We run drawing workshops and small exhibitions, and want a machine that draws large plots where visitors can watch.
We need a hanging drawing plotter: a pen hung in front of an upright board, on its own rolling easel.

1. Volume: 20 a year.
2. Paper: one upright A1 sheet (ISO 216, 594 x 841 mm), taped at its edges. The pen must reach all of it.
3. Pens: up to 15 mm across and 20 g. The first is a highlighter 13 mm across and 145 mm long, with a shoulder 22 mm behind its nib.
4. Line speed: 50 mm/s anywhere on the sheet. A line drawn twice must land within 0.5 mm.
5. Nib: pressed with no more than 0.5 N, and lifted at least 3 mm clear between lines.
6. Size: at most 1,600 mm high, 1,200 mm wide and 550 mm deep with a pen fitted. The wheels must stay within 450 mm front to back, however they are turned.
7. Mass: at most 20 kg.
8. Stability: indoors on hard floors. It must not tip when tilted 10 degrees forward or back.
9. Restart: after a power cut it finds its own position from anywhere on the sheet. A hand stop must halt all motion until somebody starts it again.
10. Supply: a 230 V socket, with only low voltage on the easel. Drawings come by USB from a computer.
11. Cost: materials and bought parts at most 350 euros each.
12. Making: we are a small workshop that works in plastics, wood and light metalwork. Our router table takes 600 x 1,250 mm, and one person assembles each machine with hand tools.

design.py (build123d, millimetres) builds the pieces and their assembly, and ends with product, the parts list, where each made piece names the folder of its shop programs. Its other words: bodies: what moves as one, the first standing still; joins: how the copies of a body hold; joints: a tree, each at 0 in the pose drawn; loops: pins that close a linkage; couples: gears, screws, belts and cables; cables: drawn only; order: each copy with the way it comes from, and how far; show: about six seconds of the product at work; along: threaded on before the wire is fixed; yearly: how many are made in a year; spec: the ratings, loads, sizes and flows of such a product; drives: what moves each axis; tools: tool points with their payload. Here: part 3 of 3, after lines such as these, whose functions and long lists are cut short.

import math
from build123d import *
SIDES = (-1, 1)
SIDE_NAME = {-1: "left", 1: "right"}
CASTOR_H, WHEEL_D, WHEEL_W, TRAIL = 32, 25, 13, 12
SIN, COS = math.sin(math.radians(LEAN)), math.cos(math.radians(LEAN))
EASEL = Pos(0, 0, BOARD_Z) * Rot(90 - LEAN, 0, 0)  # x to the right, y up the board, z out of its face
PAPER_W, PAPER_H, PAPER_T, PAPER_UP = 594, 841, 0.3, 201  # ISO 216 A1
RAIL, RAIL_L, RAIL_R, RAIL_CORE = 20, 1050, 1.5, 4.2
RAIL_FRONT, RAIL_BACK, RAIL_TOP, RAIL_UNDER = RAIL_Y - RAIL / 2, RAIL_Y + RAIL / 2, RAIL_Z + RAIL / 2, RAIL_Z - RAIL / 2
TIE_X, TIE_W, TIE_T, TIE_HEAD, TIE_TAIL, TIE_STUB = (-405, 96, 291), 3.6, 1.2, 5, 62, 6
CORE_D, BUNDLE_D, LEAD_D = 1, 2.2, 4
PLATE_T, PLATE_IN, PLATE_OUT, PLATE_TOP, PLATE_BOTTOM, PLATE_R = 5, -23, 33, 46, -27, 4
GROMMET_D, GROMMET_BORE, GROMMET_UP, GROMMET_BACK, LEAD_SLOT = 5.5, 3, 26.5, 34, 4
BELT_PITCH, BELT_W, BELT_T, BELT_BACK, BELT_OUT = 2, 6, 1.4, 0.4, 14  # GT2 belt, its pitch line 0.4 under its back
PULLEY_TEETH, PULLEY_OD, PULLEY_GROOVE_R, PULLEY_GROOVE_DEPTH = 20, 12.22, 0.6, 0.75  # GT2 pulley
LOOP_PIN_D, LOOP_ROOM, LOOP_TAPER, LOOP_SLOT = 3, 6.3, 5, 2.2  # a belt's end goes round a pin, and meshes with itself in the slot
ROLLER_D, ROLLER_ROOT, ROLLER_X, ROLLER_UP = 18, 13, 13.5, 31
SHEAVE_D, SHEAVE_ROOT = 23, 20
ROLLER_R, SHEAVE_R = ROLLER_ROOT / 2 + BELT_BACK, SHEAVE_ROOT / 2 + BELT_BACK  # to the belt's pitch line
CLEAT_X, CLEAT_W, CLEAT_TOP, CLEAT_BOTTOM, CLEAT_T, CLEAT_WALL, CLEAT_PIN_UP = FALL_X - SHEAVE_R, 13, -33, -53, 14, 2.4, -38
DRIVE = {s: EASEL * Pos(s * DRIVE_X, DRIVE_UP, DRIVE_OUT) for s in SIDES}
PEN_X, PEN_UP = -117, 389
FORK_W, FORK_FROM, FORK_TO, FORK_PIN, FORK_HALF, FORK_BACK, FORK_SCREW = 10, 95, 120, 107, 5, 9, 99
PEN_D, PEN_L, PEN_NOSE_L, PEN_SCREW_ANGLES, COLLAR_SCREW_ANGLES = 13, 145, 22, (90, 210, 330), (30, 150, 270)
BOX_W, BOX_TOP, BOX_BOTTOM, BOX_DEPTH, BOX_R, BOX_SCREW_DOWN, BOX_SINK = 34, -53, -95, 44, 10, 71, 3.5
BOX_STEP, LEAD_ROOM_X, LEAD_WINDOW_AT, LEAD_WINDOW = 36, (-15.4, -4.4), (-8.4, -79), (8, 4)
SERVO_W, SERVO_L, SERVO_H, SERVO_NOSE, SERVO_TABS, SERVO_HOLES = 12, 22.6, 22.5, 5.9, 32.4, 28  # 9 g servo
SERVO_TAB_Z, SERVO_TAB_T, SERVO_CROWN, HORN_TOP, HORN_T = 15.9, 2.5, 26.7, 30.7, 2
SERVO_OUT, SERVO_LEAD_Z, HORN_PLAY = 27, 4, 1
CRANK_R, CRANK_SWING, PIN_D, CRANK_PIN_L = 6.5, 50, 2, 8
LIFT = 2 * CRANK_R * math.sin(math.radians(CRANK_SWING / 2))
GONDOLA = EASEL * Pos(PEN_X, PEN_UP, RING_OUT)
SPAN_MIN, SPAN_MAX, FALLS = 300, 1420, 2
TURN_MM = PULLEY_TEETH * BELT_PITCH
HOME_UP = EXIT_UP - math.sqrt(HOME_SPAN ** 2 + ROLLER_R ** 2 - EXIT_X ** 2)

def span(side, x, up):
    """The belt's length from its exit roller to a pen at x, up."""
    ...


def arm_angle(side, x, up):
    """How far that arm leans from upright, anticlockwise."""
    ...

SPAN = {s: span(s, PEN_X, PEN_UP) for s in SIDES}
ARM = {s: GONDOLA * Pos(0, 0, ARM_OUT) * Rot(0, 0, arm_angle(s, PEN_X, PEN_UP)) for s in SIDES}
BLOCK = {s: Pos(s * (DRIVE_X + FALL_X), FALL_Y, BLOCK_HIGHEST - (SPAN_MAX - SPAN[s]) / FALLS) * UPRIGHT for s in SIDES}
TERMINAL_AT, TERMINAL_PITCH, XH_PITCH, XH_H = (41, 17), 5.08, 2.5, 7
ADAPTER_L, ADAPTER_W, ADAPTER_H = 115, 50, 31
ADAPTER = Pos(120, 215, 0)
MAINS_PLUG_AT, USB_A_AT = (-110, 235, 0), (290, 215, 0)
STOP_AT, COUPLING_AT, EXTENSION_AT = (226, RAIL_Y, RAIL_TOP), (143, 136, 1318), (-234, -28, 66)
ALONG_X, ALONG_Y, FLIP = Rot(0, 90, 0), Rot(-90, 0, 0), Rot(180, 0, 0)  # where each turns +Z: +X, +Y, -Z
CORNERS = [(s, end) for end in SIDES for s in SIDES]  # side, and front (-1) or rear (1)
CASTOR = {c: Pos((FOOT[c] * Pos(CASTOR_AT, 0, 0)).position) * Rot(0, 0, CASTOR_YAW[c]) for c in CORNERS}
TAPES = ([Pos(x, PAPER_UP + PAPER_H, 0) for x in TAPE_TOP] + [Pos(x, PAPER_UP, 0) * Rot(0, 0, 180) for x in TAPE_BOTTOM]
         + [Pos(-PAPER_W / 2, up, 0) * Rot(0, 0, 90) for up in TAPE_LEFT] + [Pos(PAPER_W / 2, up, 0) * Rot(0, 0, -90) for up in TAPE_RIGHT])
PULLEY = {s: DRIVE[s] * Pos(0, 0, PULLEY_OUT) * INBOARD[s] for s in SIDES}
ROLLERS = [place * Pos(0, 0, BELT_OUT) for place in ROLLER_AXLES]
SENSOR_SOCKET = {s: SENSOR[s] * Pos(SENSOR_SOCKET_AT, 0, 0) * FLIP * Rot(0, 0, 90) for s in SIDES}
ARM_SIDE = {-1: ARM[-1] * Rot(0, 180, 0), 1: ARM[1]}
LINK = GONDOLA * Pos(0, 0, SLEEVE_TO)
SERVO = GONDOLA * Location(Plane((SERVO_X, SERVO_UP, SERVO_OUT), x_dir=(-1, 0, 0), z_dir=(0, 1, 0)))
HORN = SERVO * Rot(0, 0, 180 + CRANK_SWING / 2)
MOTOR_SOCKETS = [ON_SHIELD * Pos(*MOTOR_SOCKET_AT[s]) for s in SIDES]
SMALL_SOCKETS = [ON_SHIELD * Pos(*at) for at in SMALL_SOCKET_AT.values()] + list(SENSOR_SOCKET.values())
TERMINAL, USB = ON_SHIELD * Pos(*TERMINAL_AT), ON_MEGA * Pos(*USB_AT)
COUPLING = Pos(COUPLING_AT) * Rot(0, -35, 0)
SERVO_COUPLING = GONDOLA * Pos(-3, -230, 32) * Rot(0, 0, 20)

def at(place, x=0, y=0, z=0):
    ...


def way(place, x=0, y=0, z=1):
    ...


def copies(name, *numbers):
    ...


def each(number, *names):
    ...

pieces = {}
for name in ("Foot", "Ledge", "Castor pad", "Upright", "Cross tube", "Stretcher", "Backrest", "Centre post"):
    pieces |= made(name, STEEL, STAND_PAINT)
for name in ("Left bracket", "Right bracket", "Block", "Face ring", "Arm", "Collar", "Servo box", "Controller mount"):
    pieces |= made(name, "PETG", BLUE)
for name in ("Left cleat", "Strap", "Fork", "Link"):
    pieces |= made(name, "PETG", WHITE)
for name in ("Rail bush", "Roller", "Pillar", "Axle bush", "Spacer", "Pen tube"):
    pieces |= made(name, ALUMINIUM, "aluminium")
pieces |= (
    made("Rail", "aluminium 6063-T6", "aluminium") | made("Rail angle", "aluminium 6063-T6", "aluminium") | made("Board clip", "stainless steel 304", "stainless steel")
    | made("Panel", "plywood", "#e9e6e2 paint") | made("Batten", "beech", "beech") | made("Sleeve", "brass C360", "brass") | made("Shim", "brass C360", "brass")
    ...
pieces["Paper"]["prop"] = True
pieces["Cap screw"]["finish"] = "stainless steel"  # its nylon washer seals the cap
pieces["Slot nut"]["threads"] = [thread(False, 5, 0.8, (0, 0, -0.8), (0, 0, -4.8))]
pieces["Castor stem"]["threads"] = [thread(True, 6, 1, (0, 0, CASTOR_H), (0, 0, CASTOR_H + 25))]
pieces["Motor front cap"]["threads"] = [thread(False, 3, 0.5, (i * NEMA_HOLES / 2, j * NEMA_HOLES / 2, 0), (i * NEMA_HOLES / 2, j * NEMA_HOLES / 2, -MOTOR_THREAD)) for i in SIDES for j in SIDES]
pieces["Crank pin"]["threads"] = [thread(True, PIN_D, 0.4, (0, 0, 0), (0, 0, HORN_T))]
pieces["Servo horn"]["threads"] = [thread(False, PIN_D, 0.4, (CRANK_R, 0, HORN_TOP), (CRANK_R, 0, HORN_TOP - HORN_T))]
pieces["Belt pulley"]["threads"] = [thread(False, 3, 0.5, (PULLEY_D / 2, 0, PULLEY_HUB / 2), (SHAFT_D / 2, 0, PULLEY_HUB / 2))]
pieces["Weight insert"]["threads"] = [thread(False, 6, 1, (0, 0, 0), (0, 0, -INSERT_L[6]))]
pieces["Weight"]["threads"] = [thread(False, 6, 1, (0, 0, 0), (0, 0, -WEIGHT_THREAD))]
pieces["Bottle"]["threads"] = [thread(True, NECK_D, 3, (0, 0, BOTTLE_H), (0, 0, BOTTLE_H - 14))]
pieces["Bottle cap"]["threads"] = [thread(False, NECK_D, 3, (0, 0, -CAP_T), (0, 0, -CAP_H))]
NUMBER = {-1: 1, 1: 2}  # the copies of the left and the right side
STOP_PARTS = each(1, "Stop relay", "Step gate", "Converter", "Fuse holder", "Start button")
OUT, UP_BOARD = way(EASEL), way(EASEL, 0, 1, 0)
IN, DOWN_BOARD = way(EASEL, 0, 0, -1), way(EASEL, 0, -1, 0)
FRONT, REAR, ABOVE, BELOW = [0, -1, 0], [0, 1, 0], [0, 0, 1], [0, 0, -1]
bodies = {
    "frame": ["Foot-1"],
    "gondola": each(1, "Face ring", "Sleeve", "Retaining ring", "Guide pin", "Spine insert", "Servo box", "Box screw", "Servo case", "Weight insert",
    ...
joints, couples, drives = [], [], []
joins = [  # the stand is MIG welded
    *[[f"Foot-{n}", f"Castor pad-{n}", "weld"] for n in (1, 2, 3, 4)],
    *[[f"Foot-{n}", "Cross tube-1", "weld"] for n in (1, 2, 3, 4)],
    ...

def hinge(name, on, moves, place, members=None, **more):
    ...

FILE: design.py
def cleat_mouth(s):
    return at(DRIVE[s], s * CLEAT_X, CLEAT_BOTTOM, BELT_OUT - (ROLLER_UP - CLEAT_BOTTOM) * SIN / COS)


for s, n in NUMBER.items():
    side = SIDE_NAME[s]
    bracket, cord, weight = f"{side.title()} bracket-1", f"{side} cord", f"{side} counterweight"
    joins += [[f"Bracket insert-{n}", bracket, "press"], [f"Grommet-{n}", bracket, "snap"], [f"Block insert-{n}", f"Block-{n}", "press"],
              [f"Pivot outer ring-{n}", f"Arm-{n}", "glue"], [f"Fork pin-{n}", f"Fork-{n}", "glue"], [f"Cleat pin-{n}", f"{side.title()} cleat-1", "glue"],
              [f"Heat sink-{n}", f"Driver-{n}", "glue"], [f"Motor plug-{n}", f"Motor socket-{n}", "press"], [f"Signal socket-{n + 3}", f"Sensor board-{n}", "solder"]]
    bodies[f"{side} arm"] = each(n, "Arm", "Pivot outer ring", "Fork", "Fork screw", "Fork pin")
    bodies[weight] = (each(n, "Block", "Strap", "Block axle", "Block nut", "Block insert", "Spacer", "Bottle cap", "Cap screw", "Cap washer", "Bottle", "Water", "Bottle label",
                           "Neck band", "Neck foil") + copies("Axle bush", n, n + 2) + [f"Inner ring-{n + 4}"])
    # Each range is that of the belt with the other one moving too: the controller keeps the pen between the board's edges
    hinge(f"{side} swing", "frame", f"{side} exit roller", ROLLERS[n - 1], each(n, "Roller", "Outer ring"))
    joints.append({"name": cord, "type": "slide", "on": f"{side} exit roller", "moves": f"{side} arm", "at": at(ARM[s], 0, SPAN[s]), "axis": way(ARM[s], 0, -1, 0),
                   "range": [SPAN_MIN - SPAN[s], SPAN_MAX - SPAN[s]]})
    hinge(f"{side} pulley", "frame", f"{side} rotor", PULLEY[s], each(n, "Motor rotor", "Belt pulley", "Pulley screw"))
    joints.append({"name": f"{side} bottle", "type": "cord", "on": "frame", "moves": weight, "at": cleat_mouth(s),
                   "range": [(SPAN[s] - end) / FALLS for end in (SPAN_MAX, SPAN_MIN)]})
    hinge(f"{side} outer roller", "frame", f"{side} outer roller", ROLLERS[n + 1], each(n + 2, "Roller", "Outer ring"))
    hinge(f"{side} sheave", weight, f"{side} sheave", BLOCK[s], [f"Sheave-{n}", f"Outer ring-{n + 4}"])
    # Ten of the pulley's teeth mesh with the belt: what it takes from the arm goes on to the bottle. 80 sixteenth steps a millimetre.
    couples += [{"follows": f"{side} pulley", "drive": cord, "ratio": -s * 360 / TURN_MM, "cable": True},
                {"follows": f"{side} bottle", "drive": f"{side} pulley", "ratio": s * TURN_MM / 360 / FALLS, "drum": f"Belt pulley-{n}"}]
    # At 0.7 A the motor holds 0.165 N m and gives 0.13 N m at 75 rpm, on a pitch radius of 6.37.
    drives.append({"joint": cord, "by": [f"Motor stator-{n}", f"Motor rotor-{n}"], "rated": 20, "peak": 25, "speed": 50})

hinge("hang", "left arm", "gondola", GONDOLA, range=[-60, 15], holds_by="load")  # it turns freely, and its weight keeps it upright
hinge("pen servo", "gondola", "horn", SERVO * Pos(0, 0, HORN_TOP) * FLIP, range=[0, CRANK_SWING])
joints.append({"name": "pen lift", "type": "slide", "on": "gondola", "moves": "pen carrier", "at": at(LINK), "axis": OUT, "range": [0, LIFT]})
drives.append({"joint": "pen servo", "by": ["Servo case-1", "Servo horn-1"], "rated": 0.05, "peak": 0.16, "speed": 600})
for n, c in enumerate(CORNERS, 1):
    hinge(f"castor swivel {n}", "frame", f"castor fork {n}", CASTOR[c] * Pos(0, 0, CASTOR_H), [f"Castor fork-{n}"])
    hinge(f"castor wheel {n}", f"castor fork {n}", f"castor wheel {n}", CASTOR[c] * Pos(TRAIL, 0, WHEEL_D / 2) * ALONG_Y, [f"Castor wheel-{n}"])


def wrap(body, place, s, d, angles):
    """Points of a belt that runs round a wheel; the angles count from outboard, upward."""
    turn, r = 1 if angles[-1] > angles[0] else -1, (d + BELT_T) / 2
    return [[body, at(place, s * r * math.cos(a), r * math.sin(a), 0), way(place, -s * turn * math.sin(a), turn * math.cos(a), 0)] for a in map(math.radians, angles)]


def taut(through):
    """Between two wheels a belt runs straight."""
    through = [list(point) for point in through]
    for a, b in zip(through, through[1:]):
        if (run := Vector(b[1]) - Vector(a[1])).length > 3 * ROLLER_R:
            a[2] = b[2] = list(run.normalized())
    return through


def belt(s):
    """GT2 belt, 6 wide and 1.7 m long, with glass cords: from the arm's fork over the inner roller, under the pulley, over the outer roller and round the block to the cleat."""
    side, n, up = SIDE_NAME[s], NUMBER[s], way(ARM[s], 0, 1, 0)
    exit_roller = ROLLERS[n - 1] * Rot(0, 0, arm_angle(s, PEN_X, PEN_UP))
    over, under = range(180, -1, -45), range(0, -181, -45)
    mesh = wrap("frame", DRIVE[s] * Pos(0, 0, BELT_OUT), s, PULLEY_OD, range(180, 361, 45))
    mesh[2][0] = f"{side} rotor"
    pen_side = ([[f"{side} arm", at(ARM[s], 0, y), up] for y in (FORK_PIN + LOOP_TAPER, FORK_TO)]
                + wrap(f"{side} exit roller", exit_roller, s, ROLLER_ROOT, (180, 179))[:1] + wrap("frame", ROLLERS[n - 1], s, ROLLER_ROOT, (90, 45, 0)) + mesh[:3])
    bottle_side = (mesh[2:] + wrap("frame", ROLLERS[n + 1], s, ROLLER_ROOT, over) + wrap(f"{side} counterweight", BLOCK[s], s, SHEAVE_ROOT, under)
                   + [["frame", at(Pos(cleat_mouth(s)), 0, 0, z), ABOVE] for z in (0, CLEAT_PIN_UP - CLEAT_BOTTOM - LOOP_TAPER)])
    return [{"d": BELT_T, "finish": "black rubber", "through": taut(through)} for through in (pen_side, bottle_side)]


def route(*points):
    """A way through points of the frame; a point may be given whole, with its body and direction."""
    spots = [Vector(p[1] if isinstance(p[0], str) else p) for p in points]
    through = []
    for k, p in enumerate(points):
        before, after = spots[max(k - 1, 0)], spots[min(k + 1, len(spots) - 1)]
        heading = sum(((b - a).normalized() for a, b in ((before, spots[k]), (spots[k], after)) if a != b), Vector()).normalized()
        through.append(list(p) if isinstance(p[0], str) else ["frame", list(p), list(heading)])
    return through


def lead(d, *points, finish="black rubber"):
    """A sheathed cable."""
    return {"d": d, "finish": finish, "through": route(*points)}


def cores(colours, *points):
    """Single wires, bundled along one way."""
    wires, side = [[] for _ in colours], Vector(1, 1, 1)
    r = CORE_D / 2 / math.sin(math.pi / len(colours))
    for body, spot, heading in route(*points):
        ahead = Vector(heading).normalized()
        side = (side - ahead * side.dot(ahead)).normalized()
        for k, wire in enumerate(wires):
            turn = 2 * math.pi * k / len(colours)
            wire.append([body, list(Vector(spot) + (side * math.cos(turn) + ahead.cross(side) * math.sin(turn)) * r), heading])
    return [{"d": CORE_D, "finish": f"{colour} plastic", "through": wire} for colour, wire in zip(colours, wires)]


def into(socket):
    return ["frame", at(socket, 0, 0, XH_H + 2.5), way(socket, 0, 0, -1)]


def out_of(socket):
    return ["frame", at(socket, 0, 0, XH_H + 2.5), way(socket)]


def motor_tail(s):
    return [["frame", at(DRIVE[s], s * x, GROMMET_UP, -GROMMET_BACK), [-s, 0, 0]] for x in (-4, PLATE_IN - 7)]


def under_tie(x, d):
    return [["frame", [x + s * 2 * TIE_W, RAIL_BACK - d / 2, RAIL_TOP + d / 2 + 0.1], [1, 0, 0]] for s in SIDES]


def terminal(pole):
    return ["frame", at(TERMINAL, 19, (pole - 2.5) * TERMINAL_PITCH, 5), [1, 0, 0]]


MOTOR_CORES, SENSOR_CORES, SERVO_CORES = ("#111111", "#14502a", "#8c1c1c", "#182a70"), ("#111111", "#3a3a3a", "#6a1a1a"), ("#3c2616", "#8c1c1c", "#a87a30")

# Rails: 12 V, 5 A from the adapter, by the barrel coupling to poles 3 and 4 of terminal J1; then through the 3 A fuse F1 to both drivers, the processor's
#        VIN and converter U1. 5 V, 1 A from U1 for sensors, gate U2 and the drivers' logic, and by relay K1 for the servo.
# Stop:  the switch, on poles 1 and 2 of J1, drops K1, which holds itself by one contact: nothing moves again until the start button SW2 is pressed.
#        K1's other contact feeds the servo and the run line, which a resistor pulls low. With that line low, U2 passes neither step pulses nor the servo's
#        signal. The drivers' ENABLE inputs are tied low, so that the motors keep their current. Input A3 watches the run line, so that the processor
#        drops the plot and waits for a new homing.
# Left and right motor: drivers A1 and A2 at sixteenth steps, trimmed to 0.7 A (2.8 W a motor), sockets J2 and J3, four cores each.
# Left and right home sensor: inputs D3 and D2, sockets J4 and J5, three cores each.
# Pen servo, 0.65 A stalled: output D11, socket J6, three cores. The lead is fast only at the rail's tie and hangs free from there,
# Drawings come in by USB.
cables = [
    *belt(-1), *belt(1),
    *cores(MOTOR_CORES, *motor_tail(-1), (-457, 134, 1376), (-444, 124, 1357), (-416, 97, 1342), (-363, 97, 1328), (-323, 98, 1310), (-239, 98, 1294),
           (-173, 97, 1299), (-132, 95, 1316), (-100, 88, 1340), (-78, 70, 1362), (-36, 48, 1375), into(MOTOR_SOCKETS[0])),
    *cores(MOTOR_CORES, *motor_tail(1), (458, 140, 1377), (467, 146, 1352), (473, 140, 1322), (454, 133, 1304), (424, 131, 1309), (404, 131, 1327), (380, 130, 1354),
           (357, 132, 1359), (330, 134, 1352), (286, 132, 1348), (240, 130, 1322), (196, 108, 1300), (157, 96, 1313), (121, 74, 1348), (79, 56, 1362), (30, 48, 1374),
           into(MOTOR_SOCKETS[1])),
    *cores(SENSOR_CORES, out_of(SENSOR_SOCKET[-1]), (-490, 112, 1297), (-484, 117, 1276), (-472, 120, 1263), (-455, 120, 1258), (-421, 122, 1275), (-402, 130, 1324), (-390, 128, 1354),
           (-371, 128, 1357), (-343, 130, 1351), (-292, 132, 1344), (-256, 116, 1354), (-234, 93, 1326), (-192, 92, 1295), (-145, 90, 1307), (-113, 82, 1334), (-66, 56, 1348),
           into(SMALL_SOCKETS[0])),
    *cores(SENSOR_CORES, out_of(SENSOR_SOCKET[1]), (491, 112, 1297), (488, 117, 1276), (477, 120, 1262), (456, 120, 1256), (424, 122, 1273), (406, 130, 1306), (392, 138, 1290), (384, 144, 1262),
           (360, 149, 1249), (333, 151, 1284), (321, 150, 1336), (296, 130, 1354), (262, 134, 1340), (140, 148, 1336), (103, 131, 1314), (70, 131, 1326), (10, 142, 1336),
           (-20, 136, 1318), (-36, 124, 1286), (-56, 112, 1277), (-74, 100, 1308), (-80, 84, 1332), (-62, 56, 1340), into(SMALL_SOCKETS[1])),
    *cores(SERVO_CORES, ["gondola", at(SERVO, SERVO_NOSE, 0, SERVO_LEAD_Z), [-1, 0, 0]], ["gondola", at(SERVO, SERVO_NOSE + 3 * CORE_D, 0, 0), DOWN_BOARD],
           ["gondola", at(GONDOLA, LEAD_WINDOW_AT[0], -72, SERVO_OUT), DOWN_BOARD], *[["gondola", at(GONDOLA, *LEAD_WINDOW_AT, z), OUT] for z in (BOX_STEP - 3, BOX_DEPTH)],
           ["gondola", at(GONDOLA, -5, -90, 52), DOWN_BOARD], ["gondola", at(GONDOLA, -5, -180, 36), DOWN_BOARD],
           *[["gondola", at(SERVO_COUPLING, 0, y, 0), way(SERVO_COUPLING, 0, -1, 0)] for y in (13, -13)], ["gondola", at(GONDOLA, 10, -272, 26), DOWN_BOARD],
           at(EASEL, -144, 10, 12), (-190, -18, 68), ["frame", at(Pos(EXTENSION_AT), 7), [-1, 0, 0]]),
    *cores(SERVO_CORES, ["frame", at(Pos(EXTENSION_AT), -7), [-1, 0, 0]], (-254, -40, 46), (-302, -45, 32), (-348, -35, 53), (-370, -14, 78),
           *[at(EASEL, x, up, 6) for x, up in ((-376, 34), (-352, 129), (-339, 215), (-361, 279), (-386, 352), (-390, 431), (-413, 526), (-420, 669), (-395, 794),
                                               (-404, 889), (-400, 1014), (-399, 1139))],
           (-404, 99, 1318), (-414, 101, 1343), (-422, 114, 1347), *under_tie(TIE_X[0], BUNDLE_D), (-390, 116, 1353), (-392, 108, 1378), (-382, 112, 1366),
           (-350, 116, 1349), (-280, 106, 1347), (-130, 108, 1347), (-92, 92, 1362), (-64, 54, 1384),
           into(SMALL_SOCKETS[2])),
    lead(LEAD_D, terminal(3.5), (72, 78, 1386), (70, 102, 1366), (74, 118, 1348), *under_tie(TIE_X[1], LEAD_D), (120, 130, 1344), ["frame", at(COUPLING, 0, 0, 20), way(COUPLING, 0, 0, -1)]),
    lead(LEAD_D, terminal(1.5), (80, 84, 1374), (108, 128, 1358), (140, 132, 1346), (168, 122, 1350), (190, 114, 1355), ["frame", at(Pos(STOP_AT), -19, 0, 7), [1, 0, 0]]),
    lead(LEAD_D, ["frame", at(COUPLING, 0, 0, -20), way(COUPLING, 0, 0, -1)], (187, 148, 1220), (205, 158, 900), (210, 175, 300), (215, 205, 50),
         ["frame", at(ADAPTER, ADAPTER_L / 2, 0, ADAPTER_H / 2), [-1, 0, 0]]),
    lead(5, ["frame", at(ADAPTER, -ADAPTER_L / 2, 0, ADAPTER_H / 2), [-1, 0, 0]], (-20, 222, 6), ["frame", at(Pos(MAINS_PLUG_AT), 0, 0, 7), [-1, 0, 0]]),
    lead(LEAD_D, ["frame", at(USB, 27, 0, 5.5), [1, 0, 0]], (108, 98, 1354), (126, 124, 1351), (160, 142, 1342), (245, 138, 1342), *under_tie(TIE_X[2], LEAD_D),
         (318, 136, 1340), (329, 146, 1305), (334, 144, 1200), (330, 148, 900), (315, 160, 200), (292, 182, 24), ["frame", at(Pos(USB_A_AT), 0, 0, 4), REAR], finish="#1c2a40 rubber"),
]


def put(names, source, travel=40):
    return {"put": [names] if isinstance(names, str) else names, "from": source, "travel": travel}


def group(name, first, *steps):
    return {"group": name, "steps": [{"put": [first] if isinstance(first, str) else first}, *steps]}


def wheel(number, piece, source):
    """A roller or sheave with its bearing."""
    return group(f"wheel {number}", piece, put(each(number, "Inner ring", "Outer ring"), source, 10))


def stand_steps():
    yield group("stand", "Cross tube-1", put(copies("Foot", 1, 2), BELOW), put(copies("Foot", 3, 4), REAR), put(copies("Castor pad", 1, 2, 3, 4), BELOW),
                put(copies("Ledge", 1, 2) + ["Stretcher-1"], ABOVE), put(copies("Upright", 1, 2), ABOVE), put("Backrest-1", REAR), put("Centre post-1", ABOVE))
    yield put("@stand", ABOVE)
    for n in (1, 2, 3, 4):
        yield put(each(n, "Castor stem", "Castor fork", "Castor wheel"), BELOW)
    yield put(copies("Castor nut", 1, 2, 3, 4), ABOVE, 20)
    yield group("rail", "Rail-1", put(copies("Slot nut", *range(1, 10)), [1, 0, 0], RAIL_L + 20),
                *[put(f"Wall strap-{n}", [s, 0, 0], 120) for s, n in NUMBER.items()])  # over the rail's free ends
    yield put("@rail", FRONT)
    yield put(copies("Upright screw", 1, 2), REAR)
    yield from (put("Rail angle-1", FRONT), put("Angle screw-1", BELOW), put("Post screw-1", FRONT))
    yield from (put(copies("Panel", 1, 2), FRONT, 100), put(copies("Panel screw", 1, 2, 3, 4), IN, 50), put(copies("Batten", 1, 2), IN, 25), put(copies("Batten screw", *range(1, 9)), IN))
    yield from (put(copies("Board clip", 1, 2), FRONT, 60), put(copies("Clip screw", 1, 2), ABOVE, 15), put("Paper-1", OUT))
    yield from (put(f"Tape-{n}", OUT) for n in range(1, len(TAPES) + 1))


def drive_steps(s):
    n, bracket, cleat = NUMBER[s], f"{SIDE_NAME[s].title()} bracket-1", f"{SIDE_NAME[s].title()} cleat-1"
    four, two, inboard, outboard = range(4 * n - 3, 4 * n + 1), (2 * n - 1, 2 * n), [-s, 0, 0], [s, 0, 0]
    yield group(f"sensor {n}", each(n, "Sensor board", "Sensor head"), put(f"Signal socket-{n + 3}", inboard))
    yield group(f"bracket {n}", bracket, put(f"Bracket insert-{n}", OUT),
                put(each(n, "Motor stator", "Motor coils", "Motor front cap", "Motor rear cap", "Motor rotor") + copies("Motor bearing", n, n + 2), IN, 70),
                put(f"Grommet-{n}", inboard), put(copies("Motor washer", *four), OUT), put(copies("Spring washer", *four), OUT), put(copies("Motor screw", *four), OUT),
                put(f"Belt pulley-{n}", OUT), put(f"Pulley screw-{n}", inboard), put(f"@sensor {n}", outboard), put(copies("Sensor screw", *two), outboard))
    yield from (put(f"@bracket {n}", FRONT, 70), put(copies("Rail bush", *two), FRONT), put(copies("Rail screw", *two), FRONT))
    for k in (n, n + 2):  # wheel and pillar are stacked on their screw
        yield from (wheel(k, f"Roller-{k}", OUT), group(f"axle {k}", f"Roller axle-{k}", put(f"@wheel {k}", IN), put(f"Pillar-{k}", IN)))
        yield from (put(f"@axle {k}", OUT), put(f"Axle washer-{k}", IN, 50), put(f"Axle nut-{k}", IN, 50))
    yield from (group(f"cleat {n}", cleat, put(f"Cleat pin-{n}", OUT)), put(f"@cleat {n}", OUT), put(f"Cleat screw-{n}", OUT))


def counterweight_steps(n):
    """The sheave drops into its cradle; bush and cap are stacked on their screws."""
    yield wheel(n + 4, f"Sheave-{n}", FRONT)
    yield group(f"block axle {n}", f"Block axle-{n}", put(f"Axle bush-{n}", REAR))
    yield group(f"cap {n}", f"Cap screw-{n}", *[put(c, ABOVE) for c in each(n, "Cap washer", "Bottle cap", "Spacer")])
    yield group(f"counterweight {n}", f"Block-{n}", put(f"Block insert-{n}", BELOW), put(f"@wheel {n + 4}", ABOVE), put(f"Strap-{n}", ABOVE), put(f"@block axle {n}", FRONT),
                put(f"Axle bush-{n + 2}", REAR), put(f"Block nut-{n}", REAR), put(f"@cap {n}", BELOW),
                put(each(n, "Bottle", "Water", "Bottle label", "Neck band", "Neck foil"), BELOW))
    yield put(f"@counterweight {n}", FRONT, 100)


def controller_steps():
    yield group("shield", "Shield-1", *[put(c, REAR) for c in copies("Pin strip", 1, 2, 3, 4, 5) + ["Long pin strip-1"]],
                put(copies("Driver socket", 1, 2, 3, 4) + copies("Motor socket", 1, 2) + copies("Signal socket", 1, 2, 3) + ["Terminal header-1"] + STOP_PARTS, FRONT),
                put(copies("Driver", 1, 2), FRONT), put(copies("Heat sink", 1, 2), FRONT))
    yield from (put("Controller mount-1", FRONT), put(copies("Rail bush", 5, 6), FRONT), put(copies("Rail screw", 5, 6), FRONT))
    yield put(each(1, "Processor board", "Processor chip", "Processor jack", "USB socket", "Long header", "End header") + copies("Header", 1, 2, 3, 4, 5), FRONT)
    yield from (put(copies("Processor screw", 1, 2, 3, 4), FRONT), put("@shield", FRONT))
    yield from (put(copies("Motor plug", 1, 2) + copies("Signal plug", 1, 2, 3), FRONT), put("Signal plug-4", [1, 0, 0]), put("Signal plug-5", [-1, 0, 0]))
    yield from (put(["Terminal plug-1", "USB plug-1"], [1, 0, 0]), put("Stop switch-1", ABOVE), put(["Barrel coupling-1", "Adapter-1", "Mains plug-1", "Computer plug-1"], REAR, 120))
    yield {"put": ["Long tie-1", "Hanging tie-1", *copies("Short tie", 1, 2)], "in_place": "tied"}

def gondola_steps():
    for s, n in NUMBER.items():
        along, back = way(ARM[s], 0, 1, 0), way(ARM_SIDE[s])
        yield group(f"fork {n}", f"Fork-{n}", put(f"Fork pin-{n}", back))
        yield group(f"arm {n}", f"Arm-{n}", put(each(n, "Pivot inner ring", "Pivot outer ring"), way(ARM_SIDE[s], 0, 0, -1)), put(f"@fork {n}", along), put(f"Fork screw-{n}", back))
    yield group("hub", "Sleeve-1", put("Shim-1", OUT), put("@arm 1", OUT), put("Shim-2", OUT), put("@arm 2", OUT),
                {"put": ["Retaining ring-1"], "in_place": "wound"})  # a spiral ring is wound into its groove
    yield group("pen carrier", "Link-1", put("Pen tube-1", OUT, 50), put("Pen seat-1", OUT, 50), put("Collar-1", OUT), put(copies("Collar screw", 1, 2, 3), IN, 50))
    yield group("servo", "Servo box-1", put("Weight insert-1", DOWN_BOARD), put(copies("Glide", 2, 3), IN), put(["Servo case-1", "Servo horn-1"], IN),
                put(copies("Servo screw", 1, 2), UP_BOARD), put("Crank pin-1", UP_BOARD))
    yield group("gondola", "Face ring-1", put(["Spine insert-1", "Glide-1"], IN), put("Guide pin-1", OUT), put("@hub", OUT),
                put("@pen carrier", OUT, 50), put("@servo", DOWN_BOARD, 50), put("Box screw-1", OUT, 50), put("Weight stud-1", DOWN_BOARD), put("Weight nut-1", DOWN_BOARD),
                put("Weight nut-2", DOWN_BOARD), put("Weight-1", DOWN_BOARD), put("Pen-1", OUT, 60),
                *[put(f"Pen screw-{n}", way(GONDOLA * Rot(0, 0, a), 1, 0, 0)) for n, a in enumerate(PEN_SCREW_ANGLES, 1)])
    yield from (put("@gondola", OUT, 60), put(["Servo coupling-1", "Extension plug-1"], OUT))


def plot(x, up, seconds):
    """Moves the pen to a place on the board; the gondola goes on hanging upright."""
    move = {f"{SIDE_NAME[s]} cord": span(s, x, up) - SPAN[s] for s in SIDES}
    return {"move": move | {"hang": arm_angle(-1, PEN_X, PEN_UP) - arm_angle(-1, x, up)}, "seconds": seconds}


PEN_RAISED, PEN_DOWN = ({"move": {"pen servo": angle}, "seconds": 0.3} for angle in (CRANK_SWING, 0))

product = {
    "name": "Belt plotter on a castor easel",
    "yearly": 20,
    "pieces": pieces,
    "bodies": bodies,
    "joins": joins,
    "joints": joints,
    "loops": [{"between": ["gondola", "right arm"], "at": at(ARM[1]), "axis": OUT},
              {"between": ["pen carrier", "horn"], "type": "slot", "at": at(HORN, CRANK_R, 0, HORN_TOP + 3), "axis": UP_BOARD, "along": [1, 0, 0]}],
    "couples": couples,
    "drives": drives,
    "tools": [{"on": "Pen tube-1", "at": at(EASEL, PEN_X, PEN_UP, PAPER_T), "payload_kg": 0.02}],
    "cables": cables,
    "order": [*stand_steps(), *drive_steps(-1), *drive_steps(1), *controller_steps(), *gondola_steps(), *counterweight_steps(1), *counterweight_steps(2)],
    "show": [PEN_RAISED, plot(0, HOME_UP, 0.6), plot(-225, 320, 0.7), PEN_DOWN, plot(-225, 620, 0.7), plot(-225, 920, 0.7), plot(0, 920, 0.5), plot(225, 920, 0.5),
             plot(225, 620, 0.7), plot(225, 320, 0.7), plot(0, 320, 0.5), plot(-225, 320, 0.5), PEN_RAISED, plot(PEN_X, PEN_UP, 0.6), PEN_DOWN],
    "spec": {"grams": 17700, "volts": 12, "watts": 12,
             "mates": [["Left bracket-1", "NEMA 17"], ["Right bracket-1", "NEMA 17"]],
             "work": [{"drive": "pen servo", "by": "motor", "out": "pen lift", "travel": 5, "newtons": 1, "rated": 160}]},
}
